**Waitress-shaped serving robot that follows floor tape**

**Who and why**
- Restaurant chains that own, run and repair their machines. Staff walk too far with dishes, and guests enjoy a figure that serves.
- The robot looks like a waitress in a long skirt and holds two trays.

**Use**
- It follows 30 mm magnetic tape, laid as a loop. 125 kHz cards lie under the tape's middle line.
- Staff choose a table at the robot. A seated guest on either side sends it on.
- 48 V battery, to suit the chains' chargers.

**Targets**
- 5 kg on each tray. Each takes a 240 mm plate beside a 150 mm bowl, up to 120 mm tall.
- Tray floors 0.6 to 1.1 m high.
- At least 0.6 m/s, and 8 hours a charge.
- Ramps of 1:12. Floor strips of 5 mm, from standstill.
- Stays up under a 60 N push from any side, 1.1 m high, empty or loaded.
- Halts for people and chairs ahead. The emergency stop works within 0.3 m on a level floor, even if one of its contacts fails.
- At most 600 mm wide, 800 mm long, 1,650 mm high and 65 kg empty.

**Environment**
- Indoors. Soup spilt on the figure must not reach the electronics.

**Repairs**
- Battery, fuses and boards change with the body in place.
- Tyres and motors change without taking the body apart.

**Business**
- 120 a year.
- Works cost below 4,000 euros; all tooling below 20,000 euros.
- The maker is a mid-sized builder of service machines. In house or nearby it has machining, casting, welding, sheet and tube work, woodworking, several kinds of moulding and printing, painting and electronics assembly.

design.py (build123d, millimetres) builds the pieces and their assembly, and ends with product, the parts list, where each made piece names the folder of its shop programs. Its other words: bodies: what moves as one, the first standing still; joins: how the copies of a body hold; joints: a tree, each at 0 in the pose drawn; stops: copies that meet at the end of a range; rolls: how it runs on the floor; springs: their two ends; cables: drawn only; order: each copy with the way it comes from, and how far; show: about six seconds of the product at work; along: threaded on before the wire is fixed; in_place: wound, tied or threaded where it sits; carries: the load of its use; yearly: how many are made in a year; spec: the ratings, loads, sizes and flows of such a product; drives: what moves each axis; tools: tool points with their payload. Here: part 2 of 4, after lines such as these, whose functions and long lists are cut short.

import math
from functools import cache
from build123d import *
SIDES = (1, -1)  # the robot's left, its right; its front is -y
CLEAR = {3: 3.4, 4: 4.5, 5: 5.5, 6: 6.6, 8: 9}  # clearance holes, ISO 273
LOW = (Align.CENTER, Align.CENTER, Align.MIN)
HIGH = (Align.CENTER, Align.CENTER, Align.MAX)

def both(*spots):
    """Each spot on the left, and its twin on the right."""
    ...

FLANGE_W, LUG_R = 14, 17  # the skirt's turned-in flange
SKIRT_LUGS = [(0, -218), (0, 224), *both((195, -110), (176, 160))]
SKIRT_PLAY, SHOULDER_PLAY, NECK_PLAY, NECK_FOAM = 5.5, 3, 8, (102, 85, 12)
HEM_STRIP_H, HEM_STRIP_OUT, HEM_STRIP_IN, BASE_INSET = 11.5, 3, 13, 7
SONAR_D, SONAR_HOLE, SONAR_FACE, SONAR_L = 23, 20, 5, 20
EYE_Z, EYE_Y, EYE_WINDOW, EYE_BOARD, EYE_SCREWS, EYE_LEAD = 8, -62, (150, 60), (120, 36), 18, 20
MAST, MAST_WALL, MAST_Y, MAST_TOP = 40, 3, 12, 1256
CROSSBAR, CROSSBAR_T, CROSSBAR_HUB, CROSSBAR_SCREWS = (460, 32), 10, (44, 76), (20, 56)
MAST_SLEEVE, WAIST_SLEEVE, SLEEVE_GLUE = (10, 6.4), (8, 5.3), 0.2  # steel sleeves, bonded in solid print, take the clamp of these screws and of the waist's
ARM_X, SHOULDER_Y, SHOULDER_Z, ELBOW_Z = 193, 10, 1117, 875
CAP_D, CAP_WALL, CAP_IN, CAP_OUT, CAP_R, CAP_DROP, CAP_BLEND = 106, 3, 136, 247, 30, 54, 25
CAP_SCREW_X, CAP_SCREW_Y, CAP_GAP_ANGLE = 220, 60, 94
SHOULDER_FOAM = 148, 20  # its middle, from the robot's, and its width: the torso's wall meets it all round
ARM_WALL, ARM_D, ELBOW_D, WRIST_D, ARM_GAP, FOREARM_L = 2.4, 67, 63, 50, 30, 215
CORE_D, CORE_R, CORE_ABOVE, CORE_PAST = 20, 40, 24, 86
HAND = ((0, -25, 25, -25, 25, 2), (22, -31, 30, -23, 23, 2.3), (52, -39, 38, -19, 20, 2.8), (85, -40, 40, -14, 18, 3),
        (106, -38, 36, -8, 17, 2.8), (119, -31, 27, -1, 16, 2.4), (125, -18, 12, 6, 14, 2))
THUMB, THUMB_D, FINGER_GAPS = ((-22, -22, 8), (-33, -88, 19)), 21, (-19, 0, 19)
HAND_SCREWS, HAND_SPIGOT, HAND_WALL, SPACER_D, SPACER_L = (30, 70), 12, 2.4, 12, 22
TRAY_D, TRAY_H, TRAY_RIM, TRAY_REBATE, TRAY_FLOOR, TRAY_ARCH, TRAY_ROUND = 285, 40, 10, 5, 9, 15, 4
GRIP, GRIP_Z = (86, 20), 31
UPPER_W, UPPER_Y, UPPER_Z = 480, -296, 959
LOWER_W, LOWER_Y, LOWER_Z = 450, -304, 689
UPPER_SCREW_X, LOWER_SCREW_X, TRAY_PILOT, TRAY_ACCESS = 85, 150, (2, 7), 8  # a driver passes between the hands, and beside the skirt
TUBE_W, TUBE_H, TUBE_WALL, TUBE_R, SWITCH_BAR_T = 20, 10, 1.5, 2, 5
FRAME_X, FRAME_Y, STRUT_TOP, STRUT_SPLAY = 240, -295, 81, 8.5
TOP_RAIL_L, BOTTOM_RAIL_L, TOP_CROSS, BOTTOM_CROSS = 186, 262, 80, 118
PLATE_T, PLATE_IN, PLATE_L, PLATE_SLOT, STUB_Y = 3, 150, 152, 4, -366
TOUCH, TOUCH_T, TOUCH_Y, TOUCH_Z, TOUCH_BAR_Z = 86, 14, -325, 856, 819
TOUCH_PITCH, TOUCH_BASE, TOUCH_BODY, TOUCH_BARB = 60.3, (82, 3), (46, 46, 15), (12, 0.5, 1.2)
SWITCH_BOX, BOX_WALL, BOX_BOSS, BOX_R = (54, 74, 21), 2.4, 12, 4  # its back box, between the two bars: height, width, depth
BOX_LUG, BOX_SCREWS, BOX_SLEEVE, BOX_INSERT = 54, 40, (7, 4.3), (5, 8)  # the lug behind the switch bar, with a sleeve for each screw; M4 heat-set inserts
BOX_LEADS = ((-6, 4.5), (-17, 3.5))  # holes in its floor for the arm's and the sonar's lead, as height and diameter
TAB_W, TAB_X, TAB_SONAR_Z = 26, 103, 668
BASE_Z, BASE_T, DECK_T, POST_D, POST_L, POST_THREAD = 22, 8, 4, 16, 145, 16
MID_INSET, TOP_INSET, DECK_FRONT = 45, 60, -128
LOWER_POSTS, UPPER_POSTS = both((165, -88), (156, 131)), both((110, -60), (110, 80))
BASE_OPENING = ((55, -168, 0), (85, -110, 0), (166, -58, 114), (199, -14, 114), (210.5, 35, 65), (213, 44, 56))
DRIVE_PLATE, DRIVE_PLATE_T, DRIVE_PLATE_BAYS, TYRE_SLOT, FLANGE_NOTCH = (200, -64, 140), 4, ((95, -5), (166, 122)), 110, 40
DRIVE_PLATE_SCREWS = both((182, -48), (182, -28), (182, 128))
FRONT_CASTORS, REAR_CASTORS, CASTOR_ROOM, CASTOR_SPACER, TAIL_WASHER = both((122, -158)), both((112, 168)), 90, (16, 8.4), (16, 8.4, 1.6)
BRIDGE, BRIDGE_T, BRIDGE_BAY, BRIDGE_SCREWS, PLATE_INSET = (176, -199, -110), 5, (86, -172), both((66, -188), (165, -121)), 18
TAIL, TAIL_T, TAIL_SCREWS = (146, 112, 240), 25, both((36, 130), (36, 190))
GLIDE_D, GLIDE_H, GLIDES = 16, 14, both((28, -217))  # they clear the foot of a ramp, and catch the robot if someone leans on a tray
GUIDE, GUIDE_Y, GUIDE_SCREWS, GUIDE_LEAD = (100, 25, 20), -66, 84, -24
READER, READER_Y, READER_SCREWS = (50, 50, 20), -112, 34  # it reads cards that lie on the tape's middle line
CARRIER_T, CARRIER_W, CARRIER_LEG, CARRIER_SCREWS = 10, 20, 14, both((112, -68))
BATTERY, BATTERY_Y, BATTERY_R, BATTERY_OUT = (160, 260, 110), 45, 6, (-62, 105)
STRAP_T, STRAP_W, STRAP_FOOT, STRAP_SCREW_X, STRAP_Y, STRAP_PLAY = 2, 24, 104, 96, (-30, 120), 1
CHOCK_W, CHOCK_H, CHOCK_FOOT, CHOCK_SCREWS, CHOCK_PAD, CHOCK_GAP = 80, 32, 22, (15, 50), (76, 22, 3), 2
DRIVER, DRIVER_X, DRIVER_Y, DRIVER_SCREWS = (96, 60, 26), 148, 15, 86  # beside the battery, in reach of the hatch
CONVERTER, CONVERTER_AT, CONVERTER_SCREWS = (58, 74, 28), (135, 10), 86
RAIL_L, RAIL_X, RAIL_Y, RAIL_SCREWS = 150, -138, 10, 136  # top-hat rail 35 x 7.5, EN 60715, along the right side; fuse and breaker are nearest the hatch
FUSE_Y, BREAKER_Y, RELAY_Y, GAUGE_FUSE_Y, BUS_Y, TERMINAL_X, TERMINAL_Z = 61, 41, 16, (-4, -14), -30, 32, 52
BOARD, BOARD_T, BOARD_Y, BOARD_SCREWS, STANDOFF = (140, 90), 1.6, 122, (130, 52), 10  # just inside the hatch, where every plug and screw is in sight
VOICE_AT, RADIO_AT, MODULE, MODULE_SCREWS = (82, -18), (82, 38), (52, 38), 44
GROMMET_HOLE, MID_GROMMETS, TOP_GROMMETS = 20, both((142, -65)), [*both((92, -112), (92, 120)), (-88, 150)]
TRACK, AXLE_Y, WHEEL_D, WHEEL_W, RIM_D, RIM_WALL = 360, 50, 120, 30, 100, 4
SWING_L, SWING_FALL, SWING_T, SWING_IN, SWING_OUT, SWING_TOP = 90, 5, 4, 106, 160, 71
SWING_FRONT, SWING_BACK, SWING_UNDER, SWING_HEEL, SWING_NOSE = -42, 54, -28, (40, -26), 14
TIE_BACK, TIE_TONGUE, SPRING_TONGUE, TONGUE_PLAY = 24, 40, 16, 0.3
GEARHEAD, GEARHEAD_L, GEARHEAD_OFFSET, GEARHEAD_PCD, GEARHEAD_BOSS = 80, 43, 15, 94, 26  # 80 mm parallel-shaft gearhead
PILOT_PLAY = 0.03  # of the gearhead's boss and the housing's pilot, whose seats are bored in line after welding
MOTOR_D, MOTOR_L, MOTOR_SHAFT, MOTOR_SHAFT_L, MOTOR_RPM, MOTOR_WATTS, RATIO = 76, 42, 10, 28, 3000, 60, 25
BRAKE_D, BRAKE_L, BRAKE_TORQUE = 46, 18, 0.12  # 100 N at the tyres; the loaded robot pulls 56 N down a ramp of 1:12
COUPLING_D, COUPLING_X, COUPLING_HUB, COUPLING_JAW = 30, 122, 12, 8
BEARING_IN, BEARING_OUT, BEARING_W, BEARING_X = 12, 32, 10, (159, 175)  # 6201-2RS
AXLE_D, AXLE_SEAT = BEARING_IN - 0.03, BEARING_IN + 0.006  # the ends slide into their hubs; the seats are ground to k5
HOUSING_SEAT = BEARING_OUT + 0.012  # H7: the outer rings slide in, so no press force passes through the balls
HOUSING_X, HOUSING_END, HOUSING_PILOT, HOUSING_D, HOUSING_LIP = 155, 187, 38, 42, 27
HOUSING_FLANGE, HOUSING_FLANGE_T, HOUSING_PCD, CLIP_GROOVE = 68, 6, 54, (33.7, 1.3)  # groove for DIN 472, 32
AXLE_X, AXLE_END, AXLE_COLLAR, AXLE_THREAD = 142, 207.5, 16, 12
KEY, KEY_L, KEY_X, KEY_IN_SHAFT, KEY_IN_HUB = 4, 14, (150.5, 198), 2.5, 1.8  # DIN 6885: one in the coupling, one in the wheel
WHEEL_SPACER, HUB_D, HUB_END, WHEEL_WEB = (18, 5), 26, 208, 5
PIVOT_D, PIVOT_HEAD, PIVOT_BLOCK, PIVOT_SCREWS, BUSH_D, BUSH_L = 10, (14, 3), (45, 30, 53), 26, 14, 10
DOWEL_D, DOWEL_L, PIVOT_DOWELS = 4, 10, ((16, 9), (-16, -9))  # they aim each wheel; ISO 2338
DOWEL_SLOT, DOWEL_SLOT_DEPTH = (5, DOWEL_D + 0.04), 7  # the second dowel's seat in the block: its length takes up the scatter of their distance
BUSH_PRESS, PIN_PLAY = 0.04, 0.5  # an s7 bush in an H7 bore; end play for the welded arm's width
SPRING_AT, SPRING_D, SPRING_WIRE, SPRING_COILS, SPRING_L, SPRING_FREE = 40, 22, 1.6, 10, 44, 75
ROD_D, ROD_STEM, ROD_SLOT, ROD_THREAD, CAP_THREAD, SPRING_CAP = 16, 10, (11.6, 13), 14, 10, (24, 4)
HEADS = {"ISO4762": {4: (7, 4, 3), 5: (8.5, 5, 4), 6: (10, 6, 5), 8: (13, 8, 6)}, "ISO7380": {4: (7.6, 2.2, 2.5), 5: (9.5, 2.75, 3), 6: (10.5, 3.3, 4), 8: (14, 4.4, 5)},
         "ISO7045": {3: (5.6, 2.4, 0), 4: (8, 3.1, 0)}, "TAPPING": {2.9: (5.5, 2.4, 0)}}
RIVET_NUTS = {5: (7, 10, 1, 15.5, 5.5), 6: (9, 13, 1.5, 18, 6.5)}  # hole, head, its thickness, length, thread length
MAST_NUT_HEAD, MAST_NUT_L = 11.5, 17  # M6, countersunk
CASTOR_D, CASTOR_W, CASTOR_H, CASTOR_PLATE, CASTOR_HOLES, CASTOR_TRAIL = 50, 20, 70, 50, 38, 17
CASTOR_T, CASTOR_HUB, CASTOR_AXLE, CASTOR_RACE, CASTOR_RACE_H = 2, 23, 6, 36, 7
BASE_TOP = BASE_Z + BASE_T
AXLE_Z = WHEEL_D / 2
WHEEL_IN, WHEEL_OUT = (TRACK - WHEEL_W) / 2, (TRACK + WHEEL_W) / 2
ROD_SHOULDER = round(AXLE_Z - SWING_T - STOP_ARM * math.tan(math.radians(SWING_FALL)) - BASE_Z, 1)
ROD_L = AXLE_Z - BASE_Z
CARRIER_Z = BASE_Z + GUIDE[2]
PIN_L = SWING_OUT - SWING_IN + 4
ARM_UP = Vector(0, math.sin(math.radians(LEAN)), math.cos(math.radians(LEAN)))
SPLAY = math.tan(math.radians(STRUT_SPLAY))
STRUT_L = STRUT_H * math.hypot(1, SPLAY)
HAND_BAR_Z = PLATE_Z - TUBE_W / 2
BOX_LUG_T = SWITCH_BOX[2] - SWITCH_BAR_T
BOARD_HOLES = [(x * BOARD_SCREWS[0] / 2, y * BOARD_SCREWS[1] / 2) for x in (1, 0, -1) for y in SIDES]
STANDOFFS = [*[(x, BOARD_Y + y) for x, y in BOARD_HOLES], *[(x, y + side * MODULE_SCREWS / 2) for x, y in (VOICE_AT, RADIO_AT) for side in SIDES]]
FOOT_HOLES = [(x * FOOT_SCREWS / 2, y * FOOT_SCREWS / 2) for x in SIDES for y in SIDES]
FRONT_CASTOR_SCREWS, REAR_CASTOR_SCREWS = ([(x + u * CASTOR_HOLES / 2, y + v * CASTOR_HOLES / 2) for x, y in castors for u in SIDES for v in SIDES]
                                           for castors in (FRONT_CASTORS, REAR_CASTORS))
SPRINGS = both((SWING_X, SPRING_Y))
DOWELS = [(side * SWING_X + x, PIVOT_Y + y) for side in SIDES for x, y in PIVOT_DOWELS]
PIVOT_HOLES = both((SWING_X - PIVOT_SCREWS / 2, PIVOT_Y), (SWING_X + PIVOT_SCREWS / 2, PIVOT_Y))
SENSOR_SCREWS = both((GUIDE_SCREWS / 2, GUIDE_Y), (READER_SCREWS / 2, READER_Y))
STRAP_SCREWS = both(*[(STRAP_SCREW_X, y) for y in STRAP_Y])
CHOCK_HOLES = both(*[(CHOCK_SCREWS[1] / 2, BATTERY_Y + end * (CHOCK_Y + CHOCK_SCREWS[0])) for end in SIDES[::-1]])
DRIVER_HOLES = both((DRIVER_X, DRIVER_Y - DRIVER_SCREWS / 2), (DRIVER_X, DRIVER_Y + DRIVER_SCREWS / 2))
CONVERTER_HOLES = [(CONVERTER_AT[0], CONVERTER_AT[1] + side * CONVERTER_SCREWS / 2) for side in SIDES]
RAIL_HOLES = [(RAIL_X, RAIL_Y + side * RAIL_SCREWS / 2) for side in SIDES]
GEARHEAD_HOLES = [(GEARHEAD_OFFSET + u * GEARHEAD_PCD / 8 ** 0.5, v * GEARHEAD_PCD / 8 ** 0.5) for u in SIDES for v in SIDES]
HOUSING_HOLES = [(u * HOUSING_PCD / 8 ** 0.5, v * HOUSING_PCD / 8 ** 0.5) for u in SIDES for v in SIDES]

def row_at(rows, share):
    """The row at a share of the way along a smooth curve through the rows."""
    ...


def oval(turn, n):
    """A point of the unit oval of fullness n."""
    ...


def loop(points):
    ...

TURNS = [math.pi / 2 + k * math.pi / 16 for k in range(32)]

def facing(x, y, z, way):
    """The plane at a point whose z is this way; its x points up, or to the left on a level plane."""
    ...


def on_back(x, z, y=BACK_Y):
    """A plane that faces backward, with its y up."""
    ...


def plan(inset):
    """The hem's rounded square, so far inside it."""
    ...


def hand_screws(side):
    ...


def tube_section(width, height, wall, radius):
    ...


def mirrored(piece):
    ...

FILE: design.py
def make_left_shoulder_cap():
    """About the shoulder's axis at the robot's middle; it slides on from the side, over the arm."""
    mouth, down = Plane((CAP_IN, 0, 0), -ARM_UP, (1, 0, 0)), Plane((ARM_X, SHOULDER_Y - MAST_Y, 0), (1, 0, 0), -ARM_UP)
    with BuildPart() as cap:
        with BuildSketch(mouth):
            Circle(CAP_D / 2)
        extrude(amount=CAP_OUT - CAP_IN)
        fillet(cap.edges().sort_by(Axis.X)[-1], CAP_R)
        with BuildSketch(down):  # the sleeve round the arm, blended into the barrel
            Circle(ARM_D / 2 + CAP_WALL + 0.5)
            Rectangle(ARM_X - CAP_IN, ARM_D + 2 * CAP_WALL + 1, align=(Align.MAX, Align.CENTER))
        extrude(amount=CAP_D)
        fillet([edge for edge in cap.edges(Select.NEW) if edge.is_interior], CAP_BLEND)
        split(bisect_by=down.offset(CAP_DROP), keep=Keep.BOTTOM)
        with BuildSketch(mouth):  # the end that reaches into the torso is round
            Circle(CAP_D)
            Circle(CAP_D / 2, mode=Mode.SUBTRACT)
        extrude(amount=ARM_X - ARM_D / 2 - CAP_IN, mode=Mode.SUBTRACT)
        with BuildPart(mode=Mode.SUBTRACT) as room:
            with BuildSketch(mouth):
                Circle(CAP_D / 2 - CAP_WALL)
            extrude(amount=CAP_OUT - CAP_IN - CAP_WALL)
            fillet(room.edges().sort_by(Axis.X)[-1], CAP_R - CAP_WALL)
            with Locations(on_back(CAP_SCREW_X, 0, MAST / 2 + CROSSBAR_T)):  # the boss that lies on the crossbar
                Cylinder(6, CAP_D / 2, align=LOW, mode=Mode.SUBTRACT)
        with BuildSketch(down):
            Circle(ARM_D / 2 + 0.5)
            Rectangle(ARM_X, ARM_D + 1, align=(Align.MAX, Align.CENTER))
        extrude(amount=CAP_D, mode=Mode.SUBTRACT)
        with BuildSketch(mouth):  # toward the torso the gap's edges stand square to the wall
            Polygon((0, 0), *[Vector(2 * CAP_D, 0).rotate(Axis.Z, side * CAP_GAP_ANGLE / 2) for side in (-1, 1)], align=None)
        extrude(amount=ARM_X - ARM_D / 2 - CAP_IN, mode=Mode.SUBTRACT)
        with Locations(on_back(CAP_SCREW_X, 0, CAP_SCREW_Y - MAST_Y)):
            Cylinder(CLEAR[4] / 2, CAP_D / 2, align=HIGH, mode=Mode.SUBTRACT)
            Cylinder(4.2, 10, align=LOW, mode=Mode.SUBTRACT)
    return cap.part


def make_right_shoulder_cap():
    return mirrored(make_left_shoulder_cap())


def make_shoulder_foam():
    """Soft tape round a shoulder cap's barrel, drawn as the torso squeezes it; like the barrel, it is open toward the arm."""
    with BuildPart() as foam:
        with BuildSketch(Plane((0, 0, 0), -ARM_UP, (1, 0, 0))):
            Circle(CAP_D / 2 + SHOULDER_PLAY)
            Circle(CAP_D / 2, mode=Mode.SUBTRACT)
            Polygon((0, 0), *[Vector(2 * CAP_D, 0).rotate(Axis.Z, side * CAP_GAP_ANGLE / 2) for side in (-1, 1)], align=None, mode=Mode.SUBTRACT)
        extrude(amount=SHOULDER_FOAM[1] / 2, both=True)
    return foam.part


def hand_form(steps, inset=0.0):
    """The solid through the hand's rows, at these twelfths of the way."""
    loops = []
    for k in steps:
        place, inner, outer, under, top, n = row_at(HAND, k / 12)
        half, high = (outer - inner) / 2 - inset, (top - under) / 2 - inset
        loops.append(loop([((inner + outer) / 2 + half * u, -place, (under + top) / 2 + high * v) for u, v in (oval(turn, n) for turn in TURNS[::2])]))
    return Solid.make_loft(loops)


@cache
def make_left_hand():
    """Palm up, the fingers together and the inner edge cupped; the palm is hollow, and open at the wrist."""
    spigot, screws = WRIST_D / 2 - ARM_WALL - 0.2, [(0, -place, 0) for place in HAND_SCREWS]
    root, tip = map(Vector, THUMB)
    with BuildPart() as hand:
        add(hand_form(range(13)))
        with BuildSketch(Plane((root + tip) / 2, tip - root, (tip - root).cross(Vector(0, 0, 1)))):
            SlotCenterToCenter((tip - root).length, THUMB_D)
            split(bisect_by=Plane.XZ)
        revolve(axis=Axis(root, tip - root))
        with Locations(*[(x, -HAND[4][0], HAND[4][4] - 2) for x in FINGER_GAPS]):
            Box(1.6, 40, 8, align=LOW, mode=Mode.SUBTRACT)
        with Locations(on_back(0, 0, 0)):
            Cylinder(spigot, HAND_SPIGOT, align=LOW)
        with BuildPart(mode=Mode.SUBTRACT):
            add(hand_form(range(1, 8), HAND_WALL))
            with Locations(on_back(0, 0, 0)):
                Cylinder(spigot - HAND_WALL, 2 * HAND_SPIGOT + 4)
                Cylinder(CORE_D / 2 + HAND_WALL, CORE_PAST, align=HIGH, mode=Mode.SUBTRACT)  # the sleeve on the core
            with Locations(*screws):
                Cylinder(SPACER_D / 2 + HAND_WALL, WRIST_D, mode=Mode.SUBTRACT)
        with Locations(on_back(0, 0, HAND_SPIGOT)):
            Cylinder(CORE_D / 2 + 0.2, HAND_SPIGOT + CORE_PAST + 1, align=HIGH, mode=Mode.SUBTRACT)
        with Locations(*screws):
            Cylinder(SPACER_D / 2 + 0.2, WRIST_D, align=LOW, mode=Mode.SUBTRACT)
            Cylinder(3.5, CORE_D / 2 + 3.5, align=HIGH, mode=Mode.SUBTRACT)
    return hand.part


def make_right_hand():
    return mirrored(make_left_hand())


# ---------------------------------------------------------------- tray frame
def strut_offset(z):
    """How far a strut's middle is from the frame's middle at this height."""
    return STRUT_TOP + (UPPER_Z - TUBE_H - z) * SPLAY


def bar_length(z):
    return 2 * strut_offset(z) - TUBE_W * math.hypot(1, SPLAY)


def frame_tube(width, height, wall, length, start=0.0, end=0.0, holes=()):
    """A tube, or without a wall a flat bar, along z about its middle; start and end bevel it about x, and holes (z, diameter, depth) come from -x."""
    with BuildPart() as tube:
        with BuildSketch():
            add(tube_section(width, height, wall, TUBE_R)) if wall else Rectangle(width, height)
        extrude(amount=length / 2 + height, both=True)
        for side, bevel in ((-1, start), (1, end)):
            split(bisect_by=Plane((0, 0, side * length / 2), (1, 0, 0), (0, side * math.tan(math.radians(bevel)), -side)))
        for z, hole, depth in holes:
            with Locations(facing(-width / 2, 0, z, (1, 0, 0))):
                Cylinder(hole / 2, depth, align=LOW, mode=Mode.SUBTRACT)
    return tube.part


# each kind of tube or bar: width, height, wall, length, bevels, holes
FRAME_TUBES = {
    "strut": (TUBE_H, TUBE_W, TUBE_WALL, STRUT_L, STRUT_SPLAY, STRUT_SPLAY, ()),
    "top rail": (TUBE_H, TUBE_W, TUBE_WALL, TOP_RAIL_L, 0, 0, ()),
    "bottom rail": (TUBE_H, TUBE_W, TUBE_WALL, BOTTOM_RAIL_L, 0, 0, ()),
    **{name: (TUBE_H, TUBE_W, TUBE_WALL, 2 * (FRAME_X - TUBE_W), 0, 0,  # a screw's head goes in through the lower wall
              [(side * x, *hole) for side in SIDES for hole in ((CLEAR[3], TUBE_H), (TRAY_ACCESS, 2 * TUBE_WALL))])
       for name, x in (("cross rail", LOWER_SCREW_X), ("upper cross rail", UPPER_SCREW_X))},
    "hand bar": (TUBE_H, TUBE_W, None, bar_length(HAND_BAR_Z), STRUT_SPLAY, -STRUT_SPLAY, ()),
    "switch bar": (SWITCH_BAR_T, TUBE_W, None, bar_length(TOUCH_BAR_Z), STRUT_SPLAY, -STRUT_SPLAY,
                   [(FRAME_Y - TOUCH_Y + side * BOX_SCREWS / 2, 4, SWITCH_BAR_T) for side in SIDES]),  # M4
    "hand stub": (TUBE_H, TUBE_H, TUBE_WALL, FRAME_X - TUBE_H - PLATE_IN, 0, 0, ()),
}


def make_strut():
    return frame_tube(*FRAME_TUBES["strut"])


def make_top_rail():
    return frame_tube(*FRAME_TUBES["top rail"])


def make_bottom_rail():
    return frame_tube(*FRAME_TUBES["bottom rail"])


def make_cross_rail():
    return frame_tube(*FRAME_TUBES["cross rail"])


def make_upper_cross_rail():
    return frame_tube(*FRAME_TUBES["upper cross rail"])


def make_hand_bar():
    return frame_tube(*FRAME_TUBES["hand bar"])


def make_switch_bar():
    return frame_tube(*FRAME_TUBES["switch bar"])


def make_hand_stub():
    return frame_tube(*FRAME_TUBES["hand stub"])


def make_switch_box():
    """Its mouth is on z = 0, level with the frame's outside, and x points up; it shuts the switch's terminals in."""
    high, wide, deep = SWITCH_BOX
    bar, bosses = TOUCH_BAR_Z - TOUCH_Z, [(0, side * TOUCH_PITCH / 2) for side in SIDES]
    with BuildPart() as box:
        with BuildSketch():
            RectangleRounded(high, wide, BOX_R)
        extrude(amount=-deep)
        with BuildSketch(Plane.XY.offset(-SWITCH_BAR_T)):
            with Locations((bar - TUBE_W / 2, 0)):
                RectangleRounded(2 * TUBE_W, BOX_LUG, BOX_R, align=(Align.MIN, Align.CENTER))
            with Locations(*[(bar, side * BOX_SCREWS / 2) for side in SIDES]):
                Circle((BOX_SLEEVE[0] + SLEEVE_GLUE) / 2, mode=Mode.SUBTRACT)
        extrude(amount=-BOX_LUG_T)
        with BuildSketch():
            RectangleRounded(high - 2 * BOX_WALL, wide - 2 * BOX_WALL, BOX_R - BOX_WALL)
            with Locations(*[(0, side * wide / 2) for side in SIDES]):
                SlotCenterToCenter(wide - TOUCH_PITCH, BOX_BOSS, rotation=90, mode=Mode.SUBTRACT)
        extrude(amount=BOX_WALL - deep, mode=Mode.SUBTRACT)
        with Locations(*bosses):
            Cylinder(BOX_INSERT[0] / 2, BOX_INSERT[1] + 2, align=HIGH, mode=Mode.SUBTRACT)
        for height, hole in BOX_LEADS:
            with Locations((height, 0)):
                Cylinder(hole / 2, deep, align=HIGH, mode=Mode.SUBTRACT)
    return box.part


def make_hand_plate():
    """The left one; turned over, it is the right one."""
    with BuildPart() as plate:
        with BuildSketch():
            with Locations(((FRAME_X - 2 + PLATE_IN) / 2, FRAME_Y)):
                RectangleRounded(FRAME_X - 2 - PLATE_IN, PLATE_L - 4, 3)
            with Locations(*[(spot.X, spot.Y) for spot in hand_screws(1)]):  # the slots take up the spread of the bent arms
                SlotCenterToCenter(PLATE_SLOT, CLEAR[6], mode=Mode.SUBTRACT)
        extrude(amount=PLATE_T)
    return plate.part


def make_sensor_tab():
    with BuildPart() as tab:
        with BuildSketch() as outline:
            Rectangle(TAB_W, TAB_W)
            Rectangle(TAB_W, LOWER_Z - TUBE_R - TAB_SONAR_Z, align=(Align.CENTER, Align.MIN))
            fillet(outline.vertices().group_by(Axis.Y)[0], 1.5)
            Circle(SONAR_HOLE / 2, mode=Mode.SUBTRACT)
        extrude(amount=PLATE_T)
    return tab.part


# ---------------------------------------------------------------- trays
def tray_side(width):
    """A long rim, lying on its outer face, rebated for the ends and the bottom."""
    with BuildPart() as side:
        Box(width, TRAY_H, TRAY_RIM, align=(Align.CENTER, Align.MIN, Align.MIN))
        fillet(side.edges().group_by(Axis.Z)[0].sort_by(Axis.Y)[1:], TRAY_ROUND)
        with BuildSketch(Plane.XY.offset(TRAY_RIM)):
            Rectangle(width, TRAY_FLOOR, align=(Align.CENTER, Align.MIN))
            with GridLocations(width - TRAY_RIM, 0, 2, 1):
                Rectangle(TRAY_RIM, TRAY_H, align=(Align.CENTER, Align.MIN))
        extrude(amount=-TRAY_REBATE, mode=Mode.SUBTRACT)
        fillet(side.edges().group_by(Axis.Z)[-1].sort_by(Axis.Y)[-1], TRAY_ROUND)
    return side.part


def make_upper_tray_side():
    return tray_side(UPPER_W)


def make_lower_tray_side():
    return tray_side(LOWER_W)


TRAY_END_L = TRAY_D - 2 * (TRAY_RIM - TRAY_REBATE)


def tray_end_outline():
    with BuildSketch() as outline:
        with BuildLine():
            Polyline((-TRAY_END_L / 2, TRAY_H), (-TRAY_END_L / 2, 0), (TRAY_END_L / 2, 0), (TRAY_END_L / 2, TRAY_H))
            SagittaArc((-TRAY_END_L / 2, TRAY_H), (TRAY_END_L / 2, TRAY_H), TRAY_ARCH)
        make_face()
        with Locations((0, GRIP_Z)):
            SlotOverall(*GRIP, mode=Mode.SUBTRACT)
    return outline.sketch


def make_tray_end():
    """An arched end with a hand slot, lying on its outer face."""
    with BuildPart() as end:
        extrude(tray_end_outline(), TRAY_RIM, dir=(0, 0, 1))
        fillet([edge for face in end.faces().filter_by(Plane.XY) for edge in (face.edges().sort_by(Axis.Y)[-1], *face.inner_wires()[0].edges())], TRAY_ROUND)
        with BuildSketch(Plane.XY.offset(TRAY_RIM)):
            Rectangle(TRAY_END_L, TRAY_FLOOR, align=(Align.CENTER, Align.MIN))
        extrude(amount=-TRAY_REBATE, mode=Mode.SUBTRACT)
    return end.part


def tray_pilots(x, middle, cross):
    return both(*[(x, FRAME_Y - middle + side * cross) for side in SIDES])


def tray_bottom(width, pilots):
    with BuildPart() as bottom:
        Box(width - 2 * (TRAY_RIM - TRAY_REBATE), TRAY_END_L, TRAY_FLOOR, align=LOW)
        with Locations(*pilots):
            Cylinder(TRAY_PILOT[0] / 2, TRAY_PILOT[1], align=LOW, mode=Mode.SUBTRACT)
    return bottom.part


def make_upper_tray_bottom():
    return tray_bottom(UPPER_W, tray_pilots(UPPER_SCREW_X, UPPER_Y, TOP_CROSS))


def make_lower_tray_bottom():
    return tray_bottom(LOWER_W, tray_pilots(LOWER_SCREW_X, LOWER_Y, BOTTOM_CROSS))


# ---------------------------------------------------------------- chassis
# tapped holes of each plate, by thread
BASE_TAPS = {8: TAIL_SCREWS + BRIDGE_SCREWS, 6: DRIVE_PLATE_SCREWS + GLIDES, 4: CARRIER_SCREWS}
MID_TAPS = {4: STRAP_SCREWS + DRIVER_HOLES + CHOCK_HOLES}
TOP_TAPS = {4: CONVERTER_HOLES + RAIL_HOLES, 3: STANDOFFS}


def band(half, front, back, radius=5):
    """A rectangle about the robot's middle line."""
    with BuildSketch() as outline:
        with Locations((0, (front + back) / 2)):
            RectangleRounded(2 * half, back - front, radius)
    return outline.sketch


def make_base_plate():
    with BuildPart() as plate:
        with BuildSketch():
            add(plan(BASE_INSET))
            for part in BASE_OPENING:
                add(band(*part), mode=Mode.SUBTRACT)
            for hole, spots in ((CASTOR_ROOM, FRONT_CASTORS + REAR_CASTORS), (CLEAR[8], LOWER_POSTS), (CLEAR[6], SKIRT_LUGS), *BASE_TAPS.items()):
                with Locations(*spots):
                    Circle(hole / 2, mode=Mode.SUBTRACT)
        extrude(amount=BASE_T)
    return plate.part


def make_drive_plate():
    """It shuts the base plate's opening from below, but for the tyres and a bay behind the guide sensor."""
    with BuildPart() as plate:
        with BuildSketch():
            add(band(*DRIVE_PLATE, 10))
            add(plan(HEM_STRIP_IN + 2), mode=Mode.INTERSECT)
            for (half, y), end in zip(DRIVE_PLATE_BAYS, DRIVE_PLATE[1:]):
                add(band(half, *sorted((y, 2 * end)), 5), mode=Mode.SUBTRACT)
            for start, length in ((WHEEL_IN, TYRE_SLOT), (SWING_OUT, FLANGE_NOTCH)):
                with Locations(*both((start - 2 + WHEEL_W, AXLE_Y))):
                    RectangleRounded(2 * WHEEL_W, length, 3, mode=Mode.SUBTRACT)
            for hole, spots in ((CLEAR[6], DRIVE_PLATE_SCREWS + PIVOT_HOLES + SPRINGS), (DOWEL_D, DOWELS)):
                with Locations(*spots):
                    Circle(hole / 2, mode=Mode.SUBTRACT)
        extrude(amount=DRIVE_PLATE_T)
    return plate.part


def make_tail_plate():
    with BuildPart() as plate:
        with BuildSketch():
            add(plan(PLATE_INSET))
            add(band(*TAIL, 10), mode=Mode.INTERSECT)
            for hole, spots in ((2 * LUG_R + 10, SKIRT_LUGS[1:2]), (CLEAR[8], TAIL_SCREWS), (5, REAR_CASTOR_SCREWS)):  # the skirt's rear lug passes the notch
                with Locations(*spots):
                    Circle(hole / 2, mode=Mode.SUBTRACT)
        extrude(amount=TAIL_T)
    return plate.part


def deck(inset, holes):
    with BuildPart() as plate:
        with BuildSketch():
            add(plan(inset))
            split(bisect_by=Plane.XZ.offset(-DECK_FRONT), keep=Keep.BOTTOM)
            for hole, spots in holes:
                with Locations(*spots):
                    Circle(hole / 2, mode=Mode.SUBTRACT)
        extrude(amount=DECK_T)
    return plate.part


def make_middle_deck():
    return deck(MID_INSET, [(CLEAR[8], LOWER_POSTS + UPPER_POSTS), (GROMMET_HOLE, MID_GROMMETS), *MID_TAPS.items()])


def make_top_deck():
    return deck(TOP_INSET, [(CLEAR[8], UPPER_POSTS + [(x, MAST_Y + y) for x, y in FOOT_HOLES]), (GROMMET_HOLE, TOP_GROMMETS), *TOP_TAPS.items()])


def blind_thread(thread, pitch, depth):
    """A tapped hole down from z = 0, drilled three pitches deeper."""
    core = (thread - pitch) / 2
    with BuildPart() as hole:
        with BuildSketch(Plane.XZ):
            Polygon((0, 0), (0, -depth - 3 * pitch - 0.6 * core), (core, -depth - 3 * pitch), (core, -depth), (thread / 2, -depth), (thread / 2, 0), align=None)
        revolve(axis=Axis.Z)
    return hole.part


def make_post():
    with BuildPart() as post:
        Cylinder(POST_D / 2, POST_L, align=LOW)
        chamfer(post.edges().filter_by(GeomType.CIRCLE), 0.5)
        with Locations(Pos(0, 0, POST_L), Rot(180, 0, 0)):
            add(blind_thread(8, 1.25, POST_THREAD), mode=Mode.SUBTRACT)
    return post.part


def hat_line(thickness, leg, foot, height):
    """The middle line, as (x, z), of a hat that stands on z = 0: its legs' insides, its feet's ends, the underside of its top."""
    x, low, high = leg + thickness / 2, thickness / 2, height + thickness / 2
    return [(-foot, low), (-x, low), (-x, high), (x, high), (x, low), (foot, low)]


def bent_section(line, thickness):
    """Sheet along a middle line, with an inside radius of one thickness."""
    with BuildSketch() as section:
        with BuildLine():
            FilletPolyline(*line, radius=1.5 * thickness)
        trace(line_width=thickness)
    return section.sketch


STRAP_LINE = hat_line(STRAP_T, (BATTERY[0] + STRAP_PLAY) / 2, STRAP_FOOT, BATTERY[2] + STRAP_PLAY)
CHOCK_LINE = [(STRAP_T / 2, CHOCK_H), (STRAP_T / 2, STRAP_T / 2), (CHOCK_FOOT, STRAP_T / 2)]


def make_castor_bridge():
    """It stands on four spacers, one on each side of a castor; its bay keeps the steel away from the floor sensors."""
    with BuildPart() as bridge:
        with BuildSketch():
            add(plan(PLATE_INSET))
            add(band(*BRIDGE, 10), mode=Mode.INTERSECT)
            add(band(*BRIDGE_BAY, 0, 20), mode=Mode.SUBTRACT)
            for hole, spots in ((CLEAR[8], BRIDGE_SCREWS), (5, FRONT_CASTOR_SCREWS)):  # M5
                with Locations(*spots):
                    Circle(hole / 2, mode=Mode.SUBTRACT)
        extrude(amount=BRIDGE_T)
    return bridge.part

def make_sensor_carrier():
    """Of plastic, so that it disturbs neither the guide sensor nor the reader's coil; it holds them in the middle of the base plate's opening."""
    (reach, y), high = CARRIER_SCREWS[0], CARRIER_Z - BASE_TOP
    with BuildPart() as carrier:
        with BuildSketch(Plane.XY.offset(high)):
            with Locations((0, y)):
                SlotCenterToCenter(2 * reach, CARRIER_W)
            add(band(READER[0] / 2, READER_Y - CARRIER_W / 2, y))
        extrude(amount=CARRIER_T)
        with Locations(*CARRIER_SCREWS):
            Cylinder(CARRIER_LEG / 2, high, align=LOW)
        with BuildSketch():
            with Locations(*SENSOR_SCREWS, *CARRIER_SCREWS):
                Circle(CLEAR[4] / 2)
            with Locations((GUIDE_LEAD, GUIDE_Y), (0, READER_Y)):
                Circle(5)
        extrude(amount=CARRIER_Z, mode=Mode.SUBTRACT)
    return carrier.part


def make_battery_strap():
    with BuildPart() as strap:
        with BuildSketch(Plane.XZ):
            add(bent_section(STRAP_LINE, STRAP_T))
        extrude(amount=STRAP_W / 2, both=True)
        with Locations(*both((STRAP_SCREW_X, 0))):
            Cylinder(CLEAR[4] / 2, 4 * STRAP_T, mode=Mode.SUBTRACT)
    return strap.part


def make_battery_chock():
    """An angle at each end of the battery; with the rear one off, the battery slides out under its straps."""
    with BuildPart() as chock:
        with BuildSketch(Plane.XZ):
            add(bent_section(CHOCK_LINE, STRAP_T))
        extrude(amount=CHOCK_W / 2, both=True)
        with Locations(*[(CHOCK_SCREWS[0], side * CHOCK_SCREWS[1] / 2) for side in SIDES]):
            Cylinder(CLEAR[4] / 2, 4 * STRAP_T, mode=Mode.SUBTRACT)
    return chock.part


def make_chock_pad():
    """Foam on the chock's face; the battery squeezes it by a third."""
    width, height, thick = CHOCK_PAD
    with BuildPart() as pad:
        with Locations((0, 0, CHOCK_H - 2)):
            Box(thick, width, height, align=(Align.MAX, Align.CENTER, Align.MAX))
    return pad.part


# ---------------------------------------------------------------- drive units
def on_axle(side, x, up=0.0, along=0.0):
    """On a drive's axle, x from the robot's middle: z points outward, x up."""
    return facing(side * x, AXLE_Y + along, AXLE_Z + up, (side, 0, 0)).location


def on_pivot(side, x):
    return on_axle(side, x, 0, -SWING_L)


def cheek(holes):
    """A side of the welded swing arm, about the axle: x runs backward and y up."""
    with BuildPart() as plate:
        with BuildSketch() as outline:
            Polygon((SWING_BACK, SWING_TOP), (SWING_FRONT, SWING_TOP), (SWING_FRONT, SWING_TOP - 30), (-SWING_L - SWING_NOSE, SWING_NOSE),
                    (-SWING_L - SWING_NOSE, -SWING_NOSE), (SWING_FRONT, SWING_UNDER), SWING_HEEL, (SWING_BACK, -SWING_NOSE), align=None)
            fillet(outline.vertices().filter_by(lambda corner: corner.Y < SWING_TOP - 1), 5)
            for spot, tongue, high in (((0, SWING_TOP - SWING_T), TIE_TONGUE, 2 * SWING_T), ((SPRING_AT, -SWING_T), SPRING_TONGUE, SWING_T + TONGUE_PLAY)):
                with Locations(spot):  # a notch for the tie plate's tongue, and a slot for the spring plate's
                    Rectangle(tongue + TONGUE_PLAY, high, align=(Align.CENTER, Align.MIN), mode=Mode.SUBTRACT)
            for hole, spots in ((PIVOT_D, [(0, -SWING_L)]), *holes):
                with Locations(*[(along, up) for up, along in spots]):
                    Circle(hole / 2, mode=Mode.SUBTRACT)
        extrude(amount=SWING_T, dir=(0, 0, 1))
    return plate.part


def make_motor_cheek():
    return cheek([(GEARHEAD_BOSS, [(0, 0)]), (6, GEARHEAD_HOLES)])


def make_wheel_cheek():
    """The housing's screws hold in M4 threads; the gearhead's screws go in through the large holes."""
    return cheek([(HOUSING_PILOT, [(0, 0)]), (4, HOUSING_HOLES), (10, GEARHEAD_HOLES)])


def make_tie_plate():
    with BuildPart() as plate:
        with BuildSketch():
            with Locations((0, SWING_FRONT)):
                Rectangle(SWING_OUT - SWING_IN - 2 * SWING_T, TIE_BACK - SWING_FRONT, align=(Align.CENTER, Align.MIN))
            Rectangle(SWING_OUT - SWING_IN, TIE_TONGUE)
        extrude(amount=SWING_T)
    return plate.part


def make_spring_plate():
    """It lies level with the pivot, so that it hardly moves along the rod's slot."""
    with BuildPart() as plate:
        with BuildSketch():
            Rectangle(SWING_OUT - SWING_IN - 2 * SWING_T, 2 * (SWING_BACK - SPRING_AT))
            Rectangle(SWING_OUT - SWING_IN, SPRING_TONGUE)
            SlotOverall(ROD_SLOT[1], ROD_SLOT[0], rotation=90, mode=Mode.SUBTRACT)
        extrude(amount=SWING_T)
    return plate.part


def dowel_slot(stock=0.0):
    """It points at the round dowel hole, so that its flanks set the wheel's aim."""
    (x0, y0), (x1, y1) = PIVOT_DOWELS
    with BuildSketch() as slot:
        with Locations((x1, y1)):
            SlotOverall(*[size - 2 * stock for size in DOWEL_SLOT], rotation=math.degrees(math.atan2(y0 - y1, x0 - x1)))
    return slot.sketch


def make_pivot_block():
    with BuildPart() as block:
        Box(*PIVOT_BLOCK, align=LOW)
        with Locations(*[facing(side * PIVOT_BLOCK[0] / 2, 0, AXLE_Z - BASE_Z, (side, 0, 0)) for side in SIDES]):
            CounterSinkHole(BUSH_D / 2, BUSH_D / 2 + 0.5, PIVOT_BLOCK[0], 90)
        with Locations(*[Pos(side * PIVOT_SCREWS / 2, 0, 0) * Rot(180, 0, 0) for side in SIDES]):
            add(blind_thread(6, 1, ROD_THREAD), mode=Mode.SUBTRACT)
        with Locations(PIVOT_DOWELS[0]):
            Cylinder(DOWEL_D / 2, DOWEL_L, align=LOW, mode=Mode.SUBTRACT)
        extrude(dowel_slot(), DOWEL_SLOT_DEPTH, mode=Mode.SUBTRACT)
    return block.part


def turned(*outline):
    """A solid about z from its outline of (radius, z)."""
    with BuildPart() as piece:
        with BuildSketch(Plane.XZ):
            Polygon(*outline, align=None)
        revolve(axis=Axis.Z)
    return piece.part


PIN_R = PIVOT_D / 2 - 0.02
PIN_GROOVE = (4, SWING_IN - SWING_OUT - PIN_PLAY, 1.05)  # for DIN 6799, 8: radius, where it starts, width


def make_pivot_pin():
    radius, start, width = PIN_GROOVE
    with BuildPart() as pin:
        Cylinder(PIN_R, PIN_L, align=HIGH)
        Cylinder(PIVOT_HEAD[0] / 2, PIVOT_HEAD[1], align=LOW)
        chamfer(pin.edges().group_by(Axis.Z)[0] + pin.edges().group_by(Axis.Z)[-1], 0.5)
        with Locations((0, 0, start)):
            Cylinder(PIVOT_D, width, align=HIGH, mode=Mode.SUBTRACT)
            Cylinder(radius, width, align=HIGH)
    return pin.part


def make_spring_rod():
    """It stands on the drive plate; a spanner holds its hexagon, whose shoulder stops the swing arm's fall."""
    with BuildPart() as rod:
        with BuildSketch():
            RegularPolygon(ROD_D / 2, 6, major_radius=False)
        extrude(amount=ROD_SHOULDER)
        Cylinder(ROD_STEM / 2, ROD_L, align=LOW)
        chamfer(rod.edges().group_by(Axis.Z)[-1], 0.5)
        for end, depth in ((Pos(0, 0, ROD_L), CAP_THREAD), (Rot(180, 0, 0), ROD_THREAD)):
            with Locations(end):
                add(blind_thread(6, 1, depth), mode=Mode.SUBTRACT)
    return rod.part


def make_spring_cap():
    """A hand presses it down on the light spring until its screw catches; the spigot guides the spring, and is the stop that the swing arm rides on."""
    with BuildPart() as cap:
        Cylinder(ROD_D / 2, SPRING_L, align=HIGH)
        Cylinder(SPRING_CAP[0] / 2, SPRING_CAP[1], align=LOW)
        chamfer(cap.edges().group_by(Axis.Z)[0] + cap.edges().group_by(Axis.Z)[-1], 0.5)
        Hole(CLEAR[6] / 2)
    return cap.part


def ring(outside, inside, length):
    with BuildPart() as piece:
        with BuildSketch():
            Circle(outside / 2)
            Circle(inside / 2, mode=Mode.SUBTRACT)
        extrude(amount=length)
    return piece.part


def make_spring():
    return ring(SPRING_D, SPRING_D - 2 * SPRING_WIRE, SPRING_L)


def make_axle():
    """Along z, which is counted from the robot's middle; both keyways face -x."""
    inner, outer = BEARING_X[0], BEARING_X[1] + BEARING_W
    with BuildPart() as axle:
        for diameter, start, end in ((AXLE_D, AXLE_X, AXLE_END), (AXLE_SEAT, inner, outer), (AXLE_COLLAR, inner + BEARING_W, BEARING_X[1])):
            with Locations((0, 0, start)):
                Cylinder(diameter / 2, end - start, align=LOW)
        chamfer(axle.edges().group_by(Axis.Z)[0] + axle.edges().group_by(Axis.Z)[-1], 0.5)
        with BuildSketch(Plane((KEY_IN_SHAFT - BEARING_IN / 2, 0, 0), (0, 0, 1), (-1, 0, 0))):
            with Locations(*[(x, 0) for x in KEY_X]):
                SlotOverall(KEY_L, KEY)
        extrude(amount=KEY, mode=Mode.SUBTRACT)
        with Locations((0, 0, AXLE_END)):
            add(blind_thread(4, 0.7, AXLE_THREAD), mode=Mode.SUBTRACT)
    return axle.part


def make_bearing_housing():
    with BuildPart() as housing:
        for diameter, start, end in ((HOUSING_PILOT - PILOT_PLAY, HOUSING_X, SWING_OUT), (HOUSING_FLANGE, SWING_OUT, SWING_OUT + HOUSING_FLANGE_T), (HOUSING_D, SWING_OUT, HOUSING_END)):
            with Locations((0, 0, start)):
                Cylinder(diameter / 2, end - start, align=LOW)
        with Locations((0, 0, BEARING_X[1] + BEARING_W)):
            Cylinder(HOUSING_SEAT / 2, HOUSING_END - HOUSING_X, align=HIGH, mode=Mode.SUBTRACT)
            Cylinder(HOUSING_LIP / 2, BEARING_W, mode=Mode.SUBTRACT)
        chamfer(housing.edges().group_by(Axis.Z)[0] + [housing.edges().group_by(Axis.Z)[-1].sort_by(SortBy.RADIUS)[-1]], 0.5)
        with Locations((0, 0, BEARING_X[0])):
            Cylinder(CLIP_GROOVE[0] / 2, CLIP_GROOVE[1], align=HIGH, mode=Mode.SUBTRACT)
        with Locations(*[(u, v, SWING_OUT) for u, v in HOUSING_HOLES]):
            Cylinder(CLEAR[4] / 2, HOUSING_FLANGE_T, align=LOW, mode=Mode.SUBTRACT)
    return housing.part


def make_wheel():
    """Dished, so that the tread runs over the bearings."""
    with BuildPart() as wheel:
        with Locations((0, 0, WHEEL_OUT)):
            Cylinder(RIM_D / 2, WHEEL_W, align=HIGH)
            Cylinder(HUB_D / 2, HUB_END - WHEEL_OUT, align=LOW)
        with Locations((0, 0, WHEEL_OUT - WHEEL_WEB)):
            Cylinder(RIM_D / 2 - RIM_WALL, WHEEL_W, align=HIGH, mode=Mode.SUBTRACT)
        chamfer(wheel.edges().group_by(Axis.Z)[0] + wheel.edges().group_by(Axis.Z)[-1], 0.5)
        with BuildSketch():
            Circle(BEARING_IN / 2)
            Rectangle(BEARING_IN / 2 + KEY_IN_HUB, KEY, align=(Align.MIN, Align.CENTER))
        extrude(amount=HUB_END, mode=Mode.SUBTRACT)
    return wheel.part


def make_main_board():
    with BuildPart() as board:
        with BuildSketch():
            RectangleRounded(*BOARD, 3)
            with Locations(*BOARD_HOLES):
                Circle(1.6, mode=Mode.SUBTRACT)
        extrude(amount=BOARD_T)
    return board.part


def make_eye_board():
    with BuildPart() as board:
        with BuildSketch():
            RectangleRounded(*EYE_BOARD, 3)
            with GridLocations(EYE_SCREWS, 0, 2, 1):
                Circle(1.6, mode=Mode.SUBTRACT)
        extrude(amount=BOARD_T)
    return board.part


# ---------------------------------------------------------------- bought: fasteners
@cache
def make_screw(standard, thread, length):
    head, height, key = HEADS[standard][thread]
    with BuildPart() as screw:
        Cylinder(head / 2, height, align=LOW)
        fillet(screw.edges().group_by(Axis.Z)[-1], height * (0.1 if standard == "ISO4762" else 0.7))
        Cylinder(thread / 2, length, align=HIGH)
        chamfer(screw.edges().group_by(Axis.Z)[0], thread * (0.3 if standard == "TAPPING" else 0.1))
        with BuildSketch(Plane.XY.offset(height)):
            if key:
                RegularPolygon(key / 2, 6, major_radius=False)
            else:
                Rectangle(head / 2, head / 9)
                Rectangle(head / 9, head / 2)
        extrude(amount=-0.55 * height, mode=Mode.SUBTRACT)
    return screw.part


def make_set_screw(length):
    with BuildPart() as screw:
        Cylinder(2, length, align=HIGH)
        chamfer(screw.edges().group_by(Axis.Z)[0], 0.5)
        with BuildSketch():
            RegularPolygon(1, 6, major_radius=False)
        extrude(amount=-2.5, mode=Mode.SUBTRACT)
    return screw.part


def hex_nut(flats, thread, height, z=0.0):
    with BuildPart() as nut:
        with BuildSketch(Plane.XY.offset(z)):
            RegularPolygon(flats / 2, 6, major_radius=False)
            Circle(thread / 2, mode=Mode.SUBTRACT)
        extrude(amount=height)
    return nut.part


def make_lock_nut():
    with BuildPart() as nut:
        add(hex_nut(13, 8, 6.8))
        add(ring(12, 8, 9.2))
    return nut.part


def make_rivet_nut(thread):
    hole, head, thick, length, threaded = RIVET_NUTS[thread]
    with BuildPart() as nut:
        Cylinder(head / 2, thick, align=LOW)
        Cylinder(hole / 2 - 0.05, length - thick, align=HIGH)
        Cylinder(thread / 2, 3 * length, mode=Mode.SUBTRACT)
        with Locations((0, 0, thick - length + threaded)):  # the neck that folds
            Cylinder(0.4 * hole, length, align=LOW, mode=Mode.SUBTRACT)
    return nut.part


def make_mast_nut():
    """A rivet nut whose head lies flush, on z = 0."""
    hole, threaded = RIVET_NUTS[6][0], RIVET_NUTS[6][4]
    with BuildPart() as nut:
        Cone(hole / 2, MAST_NUT_HEAD / 2, (MAST_NUT_HEAD - hole) / 2, align=HIGH)
        Cylinder(hole / 2 - 0.05, MAST_NUT_L, align=HIGH)
        Cylinder(3, MAST_NUT_L, align=HIGH, mode=Mode.SUBTRACT)
        Cylinder(0.4 * hole, MAST_NUT_L - threaded, align=HIGH, mode=Mode.SUBTRACT)
    return nut.part


def make_insert():
    with BuildPart() as insert:
        Cylinder(BOX_INSERT[0] / 2, BOX_INSERT[1], align=HIGH)
        Hole(2)  # M4
    return insert.part


def make_standoff():
    with BuildPart() as standoff:
        Cylinder(3.25, STANDOFF, align=LOW)
        chamfer(standoff.edges().filter_by(GeomType.CIRCLE), 0.44)
        with BuildSketch():
            RegularPolygon(2.75, 6, major_radius=False, rotation=30)
        extrude(amount=STANDOFF, mode=Mode.INTERSECT)
        Cylinder(1.2, 0.75, align=HIGH)
        with Locations((0, 0, -0.75)):
            Cylinder(1.5, 5.25, align=HIGH)
        chamfer(standoff.edges().group_by(Axis.Z)[0], 0.3)
        with Locations((0, 0, STANDOFF)):
            Cylinder(1.5, 6, align=HIGH, mode=Mode.SUBTRACT)
    return standoff.part


def make_circlip():
    with BuildPart() as clip:
        with BuildSketch():
            Circle(CLIP_GROOVE[0] / 2)
            with Locations((0, -0.6)):
                Circle(CLIP_GROOVE[0] / 2 - 2.6, mode=Mode.SUBTRACT)
            with Locations(*both((5.5, -13))):  # the lugs
                Circle(2.4)
                Circle(1.25, mode=Mode.SUBTRACT)
            Rectangle(6.6, BEARING_OUT, align=(Align.CENTER, Align.MAX), mode=Mode.SUBTRACT)
        extrude(amount=1.2)
    return clip.part


def make_e_clip():
    with BuildPart() as clip:
        add(ring(16, 2 * PIN_GROOVE[0], 1))
        Box(PIVOT_D, 6.6, 1, align=(Align.MIN, Align.CENTER, Align.MIN), mode=Mode.SUBTRACT)
    return clip.part


def make_key():
    with BuildPart() as key:
        with BuildSketch():
            SlotOverall(KEY_L, KEY)
        extrude(amount=KEY)
    return key.part


def make_dowel():
    with BuildPart() as dowel:
        Cylinder(DOWEL_D / 2, DOWEL_L, align=LOW)
        chamfer(dowel.edges().filter_by(GeomType.CIRCLE), 0.4)
    return dowel.part


def make_glide():
    with BuildPart() as glide:
        Cylinder(GLIDE_D / 2, GLIDE_H, align=HIGH)
        fillet(glide.edges().group_by(Axis.Z)[0], 6)
        Cylinder(3, BASE_T, align=LOW)  # M6
    return glide.part


def make_grommet():
    with BuildPart() as grommet:
        Cylinder(GROMMET_HOLE / 2 + 2.5, 2, align=LOW)
        fillet(grommet.edges().group_by(Axis.Z)[-1], 1)
        Cylinder(GROMMET_HOLE / 2, DECK_T, align=HIGH)
        with Locations((0, 0, -DECK_T)):  # the lip that is pushed through
            Cone(GROMMET_HOLE / 2 - 1, GROMMET_HOLE / 2 + 0.8, 3, align=HIGH)
        Cylinder(GROMMET_HOLE / 2 - 2.5, GROMMET_HOLE, mode=Mode.SUBTRACT)
    return grommet.part


def cable_tie(width, depth, radius, band):
    """Closed round a bundle, its lock on the +y side."""
    with BuildPart() as tie:
        with BuildSketch():
            RectangleRounded(width + band / 2, depth + band / 2, radius + band / 4)
            with Locations((0, depth / 2)):
                Rectangle(1.5 * band, 1.2 * band, align=(Align.CENTER, Align.MIN))
            RectangleRounded(width, depth, radius, mode=Mode.SUBTRACT)
        extrude(amount=band)
    return tie.part


# ---------------------------------------------------------------- bought: drive parts
def make_gearmotor():
    """Its face on z = 0 and the shaft's place at the origin."""
    with BuildPart() as motor:
        with BuildSketch():
            with Locations((GEARHEAD_OFFSET, 0)):
                RectangleRounded(GEARHEAD, GEARHEAD, 7)
        extrude(amount=-GEARHEAD_L)
        with Locations((GEARHEAD_OFFSET, 0, -GEARHEAD_L)):
            Cylinder(MOTOR_D / 2, MOTOR_L, align=HIGH)
        fillet(motor.edges().group_by(Axis.Z)[0], 4)
        with Locations((GEARHEAD_OFFSET, 0, -GEARHEAD_L - MOTOR_L)):
            Cylinder(BRAKE_D / 2, BRAKE_L, align=HIGH)
        Cylinder((GEARHEAD_BOSS - PILOT_PLAY) / 2, 3, align=LOW)
        chamfer(motor.edges().group_by(Axis.Z)[0] + motor.edges().group_by(Axis.Z)[-1], 0.5)
        with Locations(facing(GEARHEAD_OFFSET, 0, -GEARHEAD_L - MOTOR_L / 2, (1, 0, 0))):  # the lead's socket
            Cylinder(6, MOTOR_D / 2 + 6, align=LOW)
        Cylinder(MOTOR_SHAFT / 2 + 0.05, 24, mode=Mode.SUBTRACT)
        with Locations(*GEARHEAD_HOLES):
            Cylinder(2.5, 10, align=HIGH, mode=Mode.SUBTRACT)
    return motor.part


def make_gearmotor_shaft():
    with BuildPart() as shaft:
        with Locations((0, 0, MOTOR_SHAFT_L)):
            Cylinder(MOTOR_SHAFT / 2, MOTOR_SHAFT_L + 11.9, align=HIGH)
        chamfer(shaft.edges().group_by(Axis.Z)[-1], 0.5)
        with BuildSketch(Plane((0, 0, MOTOR_SHAFT_L - 10), (0, 0, 1), (1, 0, 0))):  # its key
            SlotOverall(16, 3)
        extrude(amount=MOTOR_SHAFT / 2 + 1.2)
    return shaft.part


def jaws(start, turn, angle):
    with BuildPart() as claws:
        with PolarLocations(0, 3, turn):
            with Locations((0, 0, start)):
                Cylinder(COUPLING_D / 2, COUPLING_JAW - 1, angle, align=(Align.NONE, Align.NONE, Align.MIN))
        Cylinder(7, 4 * COUPLING_D, mode=Mode.SUBTRACT)
    return claws.part


def coupling_hub(bore, turn, key, depth):
    """The jaws point to +z, the keyway to +x, and the set screw comes from -x."""
    with BuildPart() as hub:
        Cylinder(COUPLING_D / 2, COUPLING_HUB, align=LOW)
        add(jaws(COUPLING_HUB, turn, 30))
        with BuildSketch():
            Circle(bore / 2 + 0.01)
            Rectangle(bore / 2 + depth, key, align=(Align.MIN, Align.CENTER))
        extrude(amount=COUPLING_HUB, mode=Mode.SUBTRACT)
        with Locations(facing(0, 0, COUPLING_HUB / 2, (-1, 0, 0))):
            Cylinder(2, COUPLING_D, align=LOW, mode=Mode.SUBTRACT)
    return hub.part


def make_motor_hub():
    return coupling_hub(MOTOR_SHAFT, -15, 3, 1.4)


def make_axle_hub():
    return coupling_hub(BEARING_IN, 45, KEY, KEY_IN_HUB)


def make_spider():
    with BuildPart() as spider:
        Cylinder(COUPLING_D / 2, COUPLING_JAW, align=LOW)
        for start, turn in ((0, -15), (1, 45), (1, -15), (0, 45)):
            add(jaws(start, turn, 30), mode=Mode.SUBTRACT)
    return spider.part


def bearing_ring(outside, inside, seat):
    with BuildPart() as race:
        add(ring(outside, inside, BEARING_W))
        chamfer([edge for edge in race.edges().filter_by(GeomType.CIRCLE) if abs(2 * edge.radius - seat) < 0.01], 0.5)
    return race.part


def make_bearing_outer():
    return bearing_ring(BEARING_OUT, 18.6, BEARING_OUT)


def make_bearing_inner():
    return bearing_ring(18.4, BEARING_IN, BEARING_IN)


def make_tyre():
    with BuildPart() as tyre:
        Cylinder(WHEEL_D / 2, WHEEL_W, align=LOW)
        fillet(tyre.edges().filter_by(GeomType.CIRCLE), 4)
        Cylinder(RIM_D / 2 + 0.02, WHEEL_W, align=LOW, mode=Mode.SUBTRACT)
    return tyre.part


CASTOR_WHEEL_AT = Location((-CASTOR_TRAIL, 0, CASTOR_D / 2 - CASTOR_H), (90, 0, 0))


def make_castor_plate():
    floor = 2 * CASTOR_T + CASTOR_RACE_H
    with BuildPart() as plate:
        Box(CASTOR_PLATE, CASTOR_PLATE, CASTOR_T, align=HIGH)
        fillet(plate.edges().filter_by(Axis.Z), 2.5 * CASTOR_T)
        with GridLocations(CASTOR_HOLES, CASTOR_HOLES, 2, 2):
            Hole(CLEAR[5] / 2)
        with Locations((0, 0, -CASTOR_T)):  # upper ball race and king pin
            Cone(0.46 * CASTOR_RACE, 0.36 * CASTOR_RACE, 0.45 * CASTOR_RACE_H, align=HIGH)
            Cylinder(CASTOR_AXLE / 2 + 1, floor + 0.2 - CASTOR_T, align=HIGH)
        with Locations((0, 0, -floor - 0.2)):
            Cone(0.6 * CASTOR_AXLE, 0.8 * CASTOR_AXLE + 1, 0.3 * CASTOR_AXLE, align=HIGH)
    return plate.part


def make_castor_fork():
    top, axle = -CASTOR_T - CASTOR_RACE_H, CASTOR_D / 2 - CASTOR_H
    with BuildPart() as fork:
        with BuildSketch(Plane.YZ):  # bent sheet: a crown and two legs
            with Locations((0, top - CASTOR_H)):
                RectangleRounded(CASTOR_HUB + 2 * CASTOR_T, 2 * CASTOR_H, 2.5 * CASTOR_T)
                RectangleRounded(CASTOR_HUB, 2 * CASTOR_H - 2 * CASTOR_T, 1.5 * CASTOR_T, mode=Mode.SUBTRACT)
        extrude(amount=2 * CASTOR_D, both=True)
        with BuildSketch(Plane.XZ):
            with Locations((-CASTOR_TRAIL, axle)):
                Circle(1.3 * CASTOR_AXLE)
            with Locations((0, top - CASTOR_RACE_H / 2)):
                Rectangle(CASTOR_RACE, CASTOR_RACE_H)
            make_hull()
        extrude(amount=CASTOR_D, both=True, mode=Mode.INTERSECT)
        with Locations((0, 0, top)):  # lower ball race
            Cone(CASTOR_RACE / 2, 0.46 * CASTOR_RACE, 0.5 * CASTOR_RACE_H, align=LOW)
            Cylinder(CASTOR_AXLE / 2 + 1.1, 3 * CASTOR_RACE_H, mode=Mode.SUBTRACT)
        with Locations(CASTOR_WHEEL_AT):
            Cylinder(CASTOR_AXLE / 2, CASTOR_HUB + 2 * CASTOR_T + 1.6 * CASTOR_AXLE)
        for side in SIDES:  # bolt head and nut
            with BuildSketch(Plane((-CASTOR_TRAIL, side * (CASTOR_HUB / 2 + CASTOR_T), axle), (1, 0, 0), (0, side, 0))):
                RegularPolygon(0.8 * CASTOR_AXLE, 6, major_radius=False)
            extrude(amount=0.65 * CASTOR_AXLE)
    return fork.part


def make_castor_wheel():
    with BuildPart() as wheel:
        with Locations(CASTOR_WHEEL_AT):
            Cylinder(CASTOR_D / 2, CASTOR_W)
        fillet(wheel.edges().filter_by(GeomType.CIRCLE), 0.16 * CASTOR_W)
        with Locations(CASTOR_WHEEL_AT):
            with Locations((0, 0, CASTOR_W / 2), (0, 0, -CASTOR_W / 2)):
                Cylinder(0.33 * CASTOR_D, 0.6 * CASTOR_W, mode=Mode.SUBTRACT)
            Cylinder(0.9 * CASTOR_AXLE + 2, CASTOR_HUB - 0.4)
            Cylinder(CASTOR_AXLE / 2 + 0.1, 2 * CASTOR_HUB, mode=Mode.SUBTRACT)
    return wheel.part


# ---------------------------------------------------------------- bought: electrics
BATTERY_IN_Z = 70  # its charging socket


def make_battery():
    with BuildPart() as battery:
        Box(*BATTERY, align=LOW)
        fillet(battery.edges(), BATTERY_R)
        with Locations((*BATTERY_OUT, BATTERY[2])):
            Box(18, 10, 8, align=LOW)
        with Locations(on_back(0, BATTERY_IN_Z, BATTERY[1] / 2)):
            Cylinder(7, 5, align=LOW)
    return battery.part


def make_driver():
    length, width, height = DRIVER
    with BuildPart() as driver:
        Box(length, width, 3, align=LOW)
        Box(length - 20, width, height, align=LOW)
        with Locations((0, 0, height)):
            with GridLocations(0, width - 12, 1, 2):  # plug-in terminal strips
                Box(length - 28, 10, 8, align=LOW)
            with GridLocations(6, 0, 11, 1):
                Box(3, width - 30, 3, align=HIGH, mode=Mode.SUBTRACT)
        with GridLocations(DRIVER_SCREWS, 0, 2, 1):
            Hole(CLEAR[4] / 2)
    return driver.part


def make_converter():
    width, length, height = CONVERTER
    with BuildPart() as converter:
        Box(width, length, height, align=LOW)
        Box(20, CONVERTER_SCREWS + 10, 3, align=LOW)
        with Locations((0, 0, height)):
            with GridLocations(6, 0, 9, 1):  # fins between the terminals
                Box(3, length - 28, 8, align=HIGH, mode=Mode.SUBTRACT)
        with GridLocations(0, CONVERTER_SCREWS, 1, 2):
            Hole(CLEAR[4] / 2)
    return converter.part


def make_rail():
    with BuildPart() as rail:
        with BuildSketch(Plane.YZ):
            Polygon((-17.5, 7.5), (-17.5, 6.5), (-13.5, 6.5), (-13.5, 0), (13.5, 0), (13.5, 6.5), (17.5, 6.5), (17.5, 7.5), (12.5, 7.5), (12.5, 1), (-12.5, 1),
                    (-12.5, 7.5), align=None)
        extrude(amount=RAIL_L / 2, both=True)
        with GridLocations(RAIL_SCREWS, 0, 2, 1):
            Hole(CLEAR[4] / 2)
    return rail.part


def rail_unit(width, nose, lever=0):
    """A housing to DIN 43880 with its clip on the rail, and a terminal shoulder at each end."""
    with BuildPart() as unit:
        with Locations((0, 0, 3)):
            Box(width, 2 * TERMINAL_X + 16, TERMINAL_Z - 3, align=LOW)
            Box(width, 45, nose - 3, align=LOW)
        with BuildSketch(Plane.YZ):  # the clip: two barbed legs, with room to spring
            Polygon((0, 3), (17.9, 3), (16.9, 6.4), (17.6, 6.4), (17.6, 20), (16.4, 20), (16.4, 7.5), (0, 7.5), align=None)
            with Locations((19, 3)):
                Rectangle(1.5, 17, align=(Align.MIN, Align.MIN))
            mirror(about=Plane.YZ)
        extrude(amount=width, both=True, mode=Mode.SUBTRACT)
        if lever:
            with Locations((0, 8, nose)):
                Box(width - 6, 8, lever, align=LOW)
    return unit.part


def make_module(chip):
    with BuildPart() as module:
        Box(*MODULE, BOARD_T, align=LOW)
        with GridLocations(MODULE_SCREWS, 0, 2, 1):
            Hole(1.6)
        with Locations((0, 0, BOARD_T)):
            Box(*chip, align=LOW)
            with GridLocations(0, MODULE[1] - 8, 1, 2):  # sockets
                Box(24, 6, 7, align=LOW)
    return module.part


def floor_sensor(size, screws, lead):
    """It hangs from z = 0 by two M4 holes; its lead leaves upward."""
    with BuildPart() as sensor:
        Box(*size, align=HIGH)
        fillet(sensor.edges().filter_by(Axis.Z), 3)
        with Locations((lead, 0)):
            Cylinder(4, 6, align=LOW)
        with GridLocations(screws, 0, 2, 1):
            Cylinder(2, 8, align=HIGH, mode=Mode.SUBTRACT)
    return sensor.part
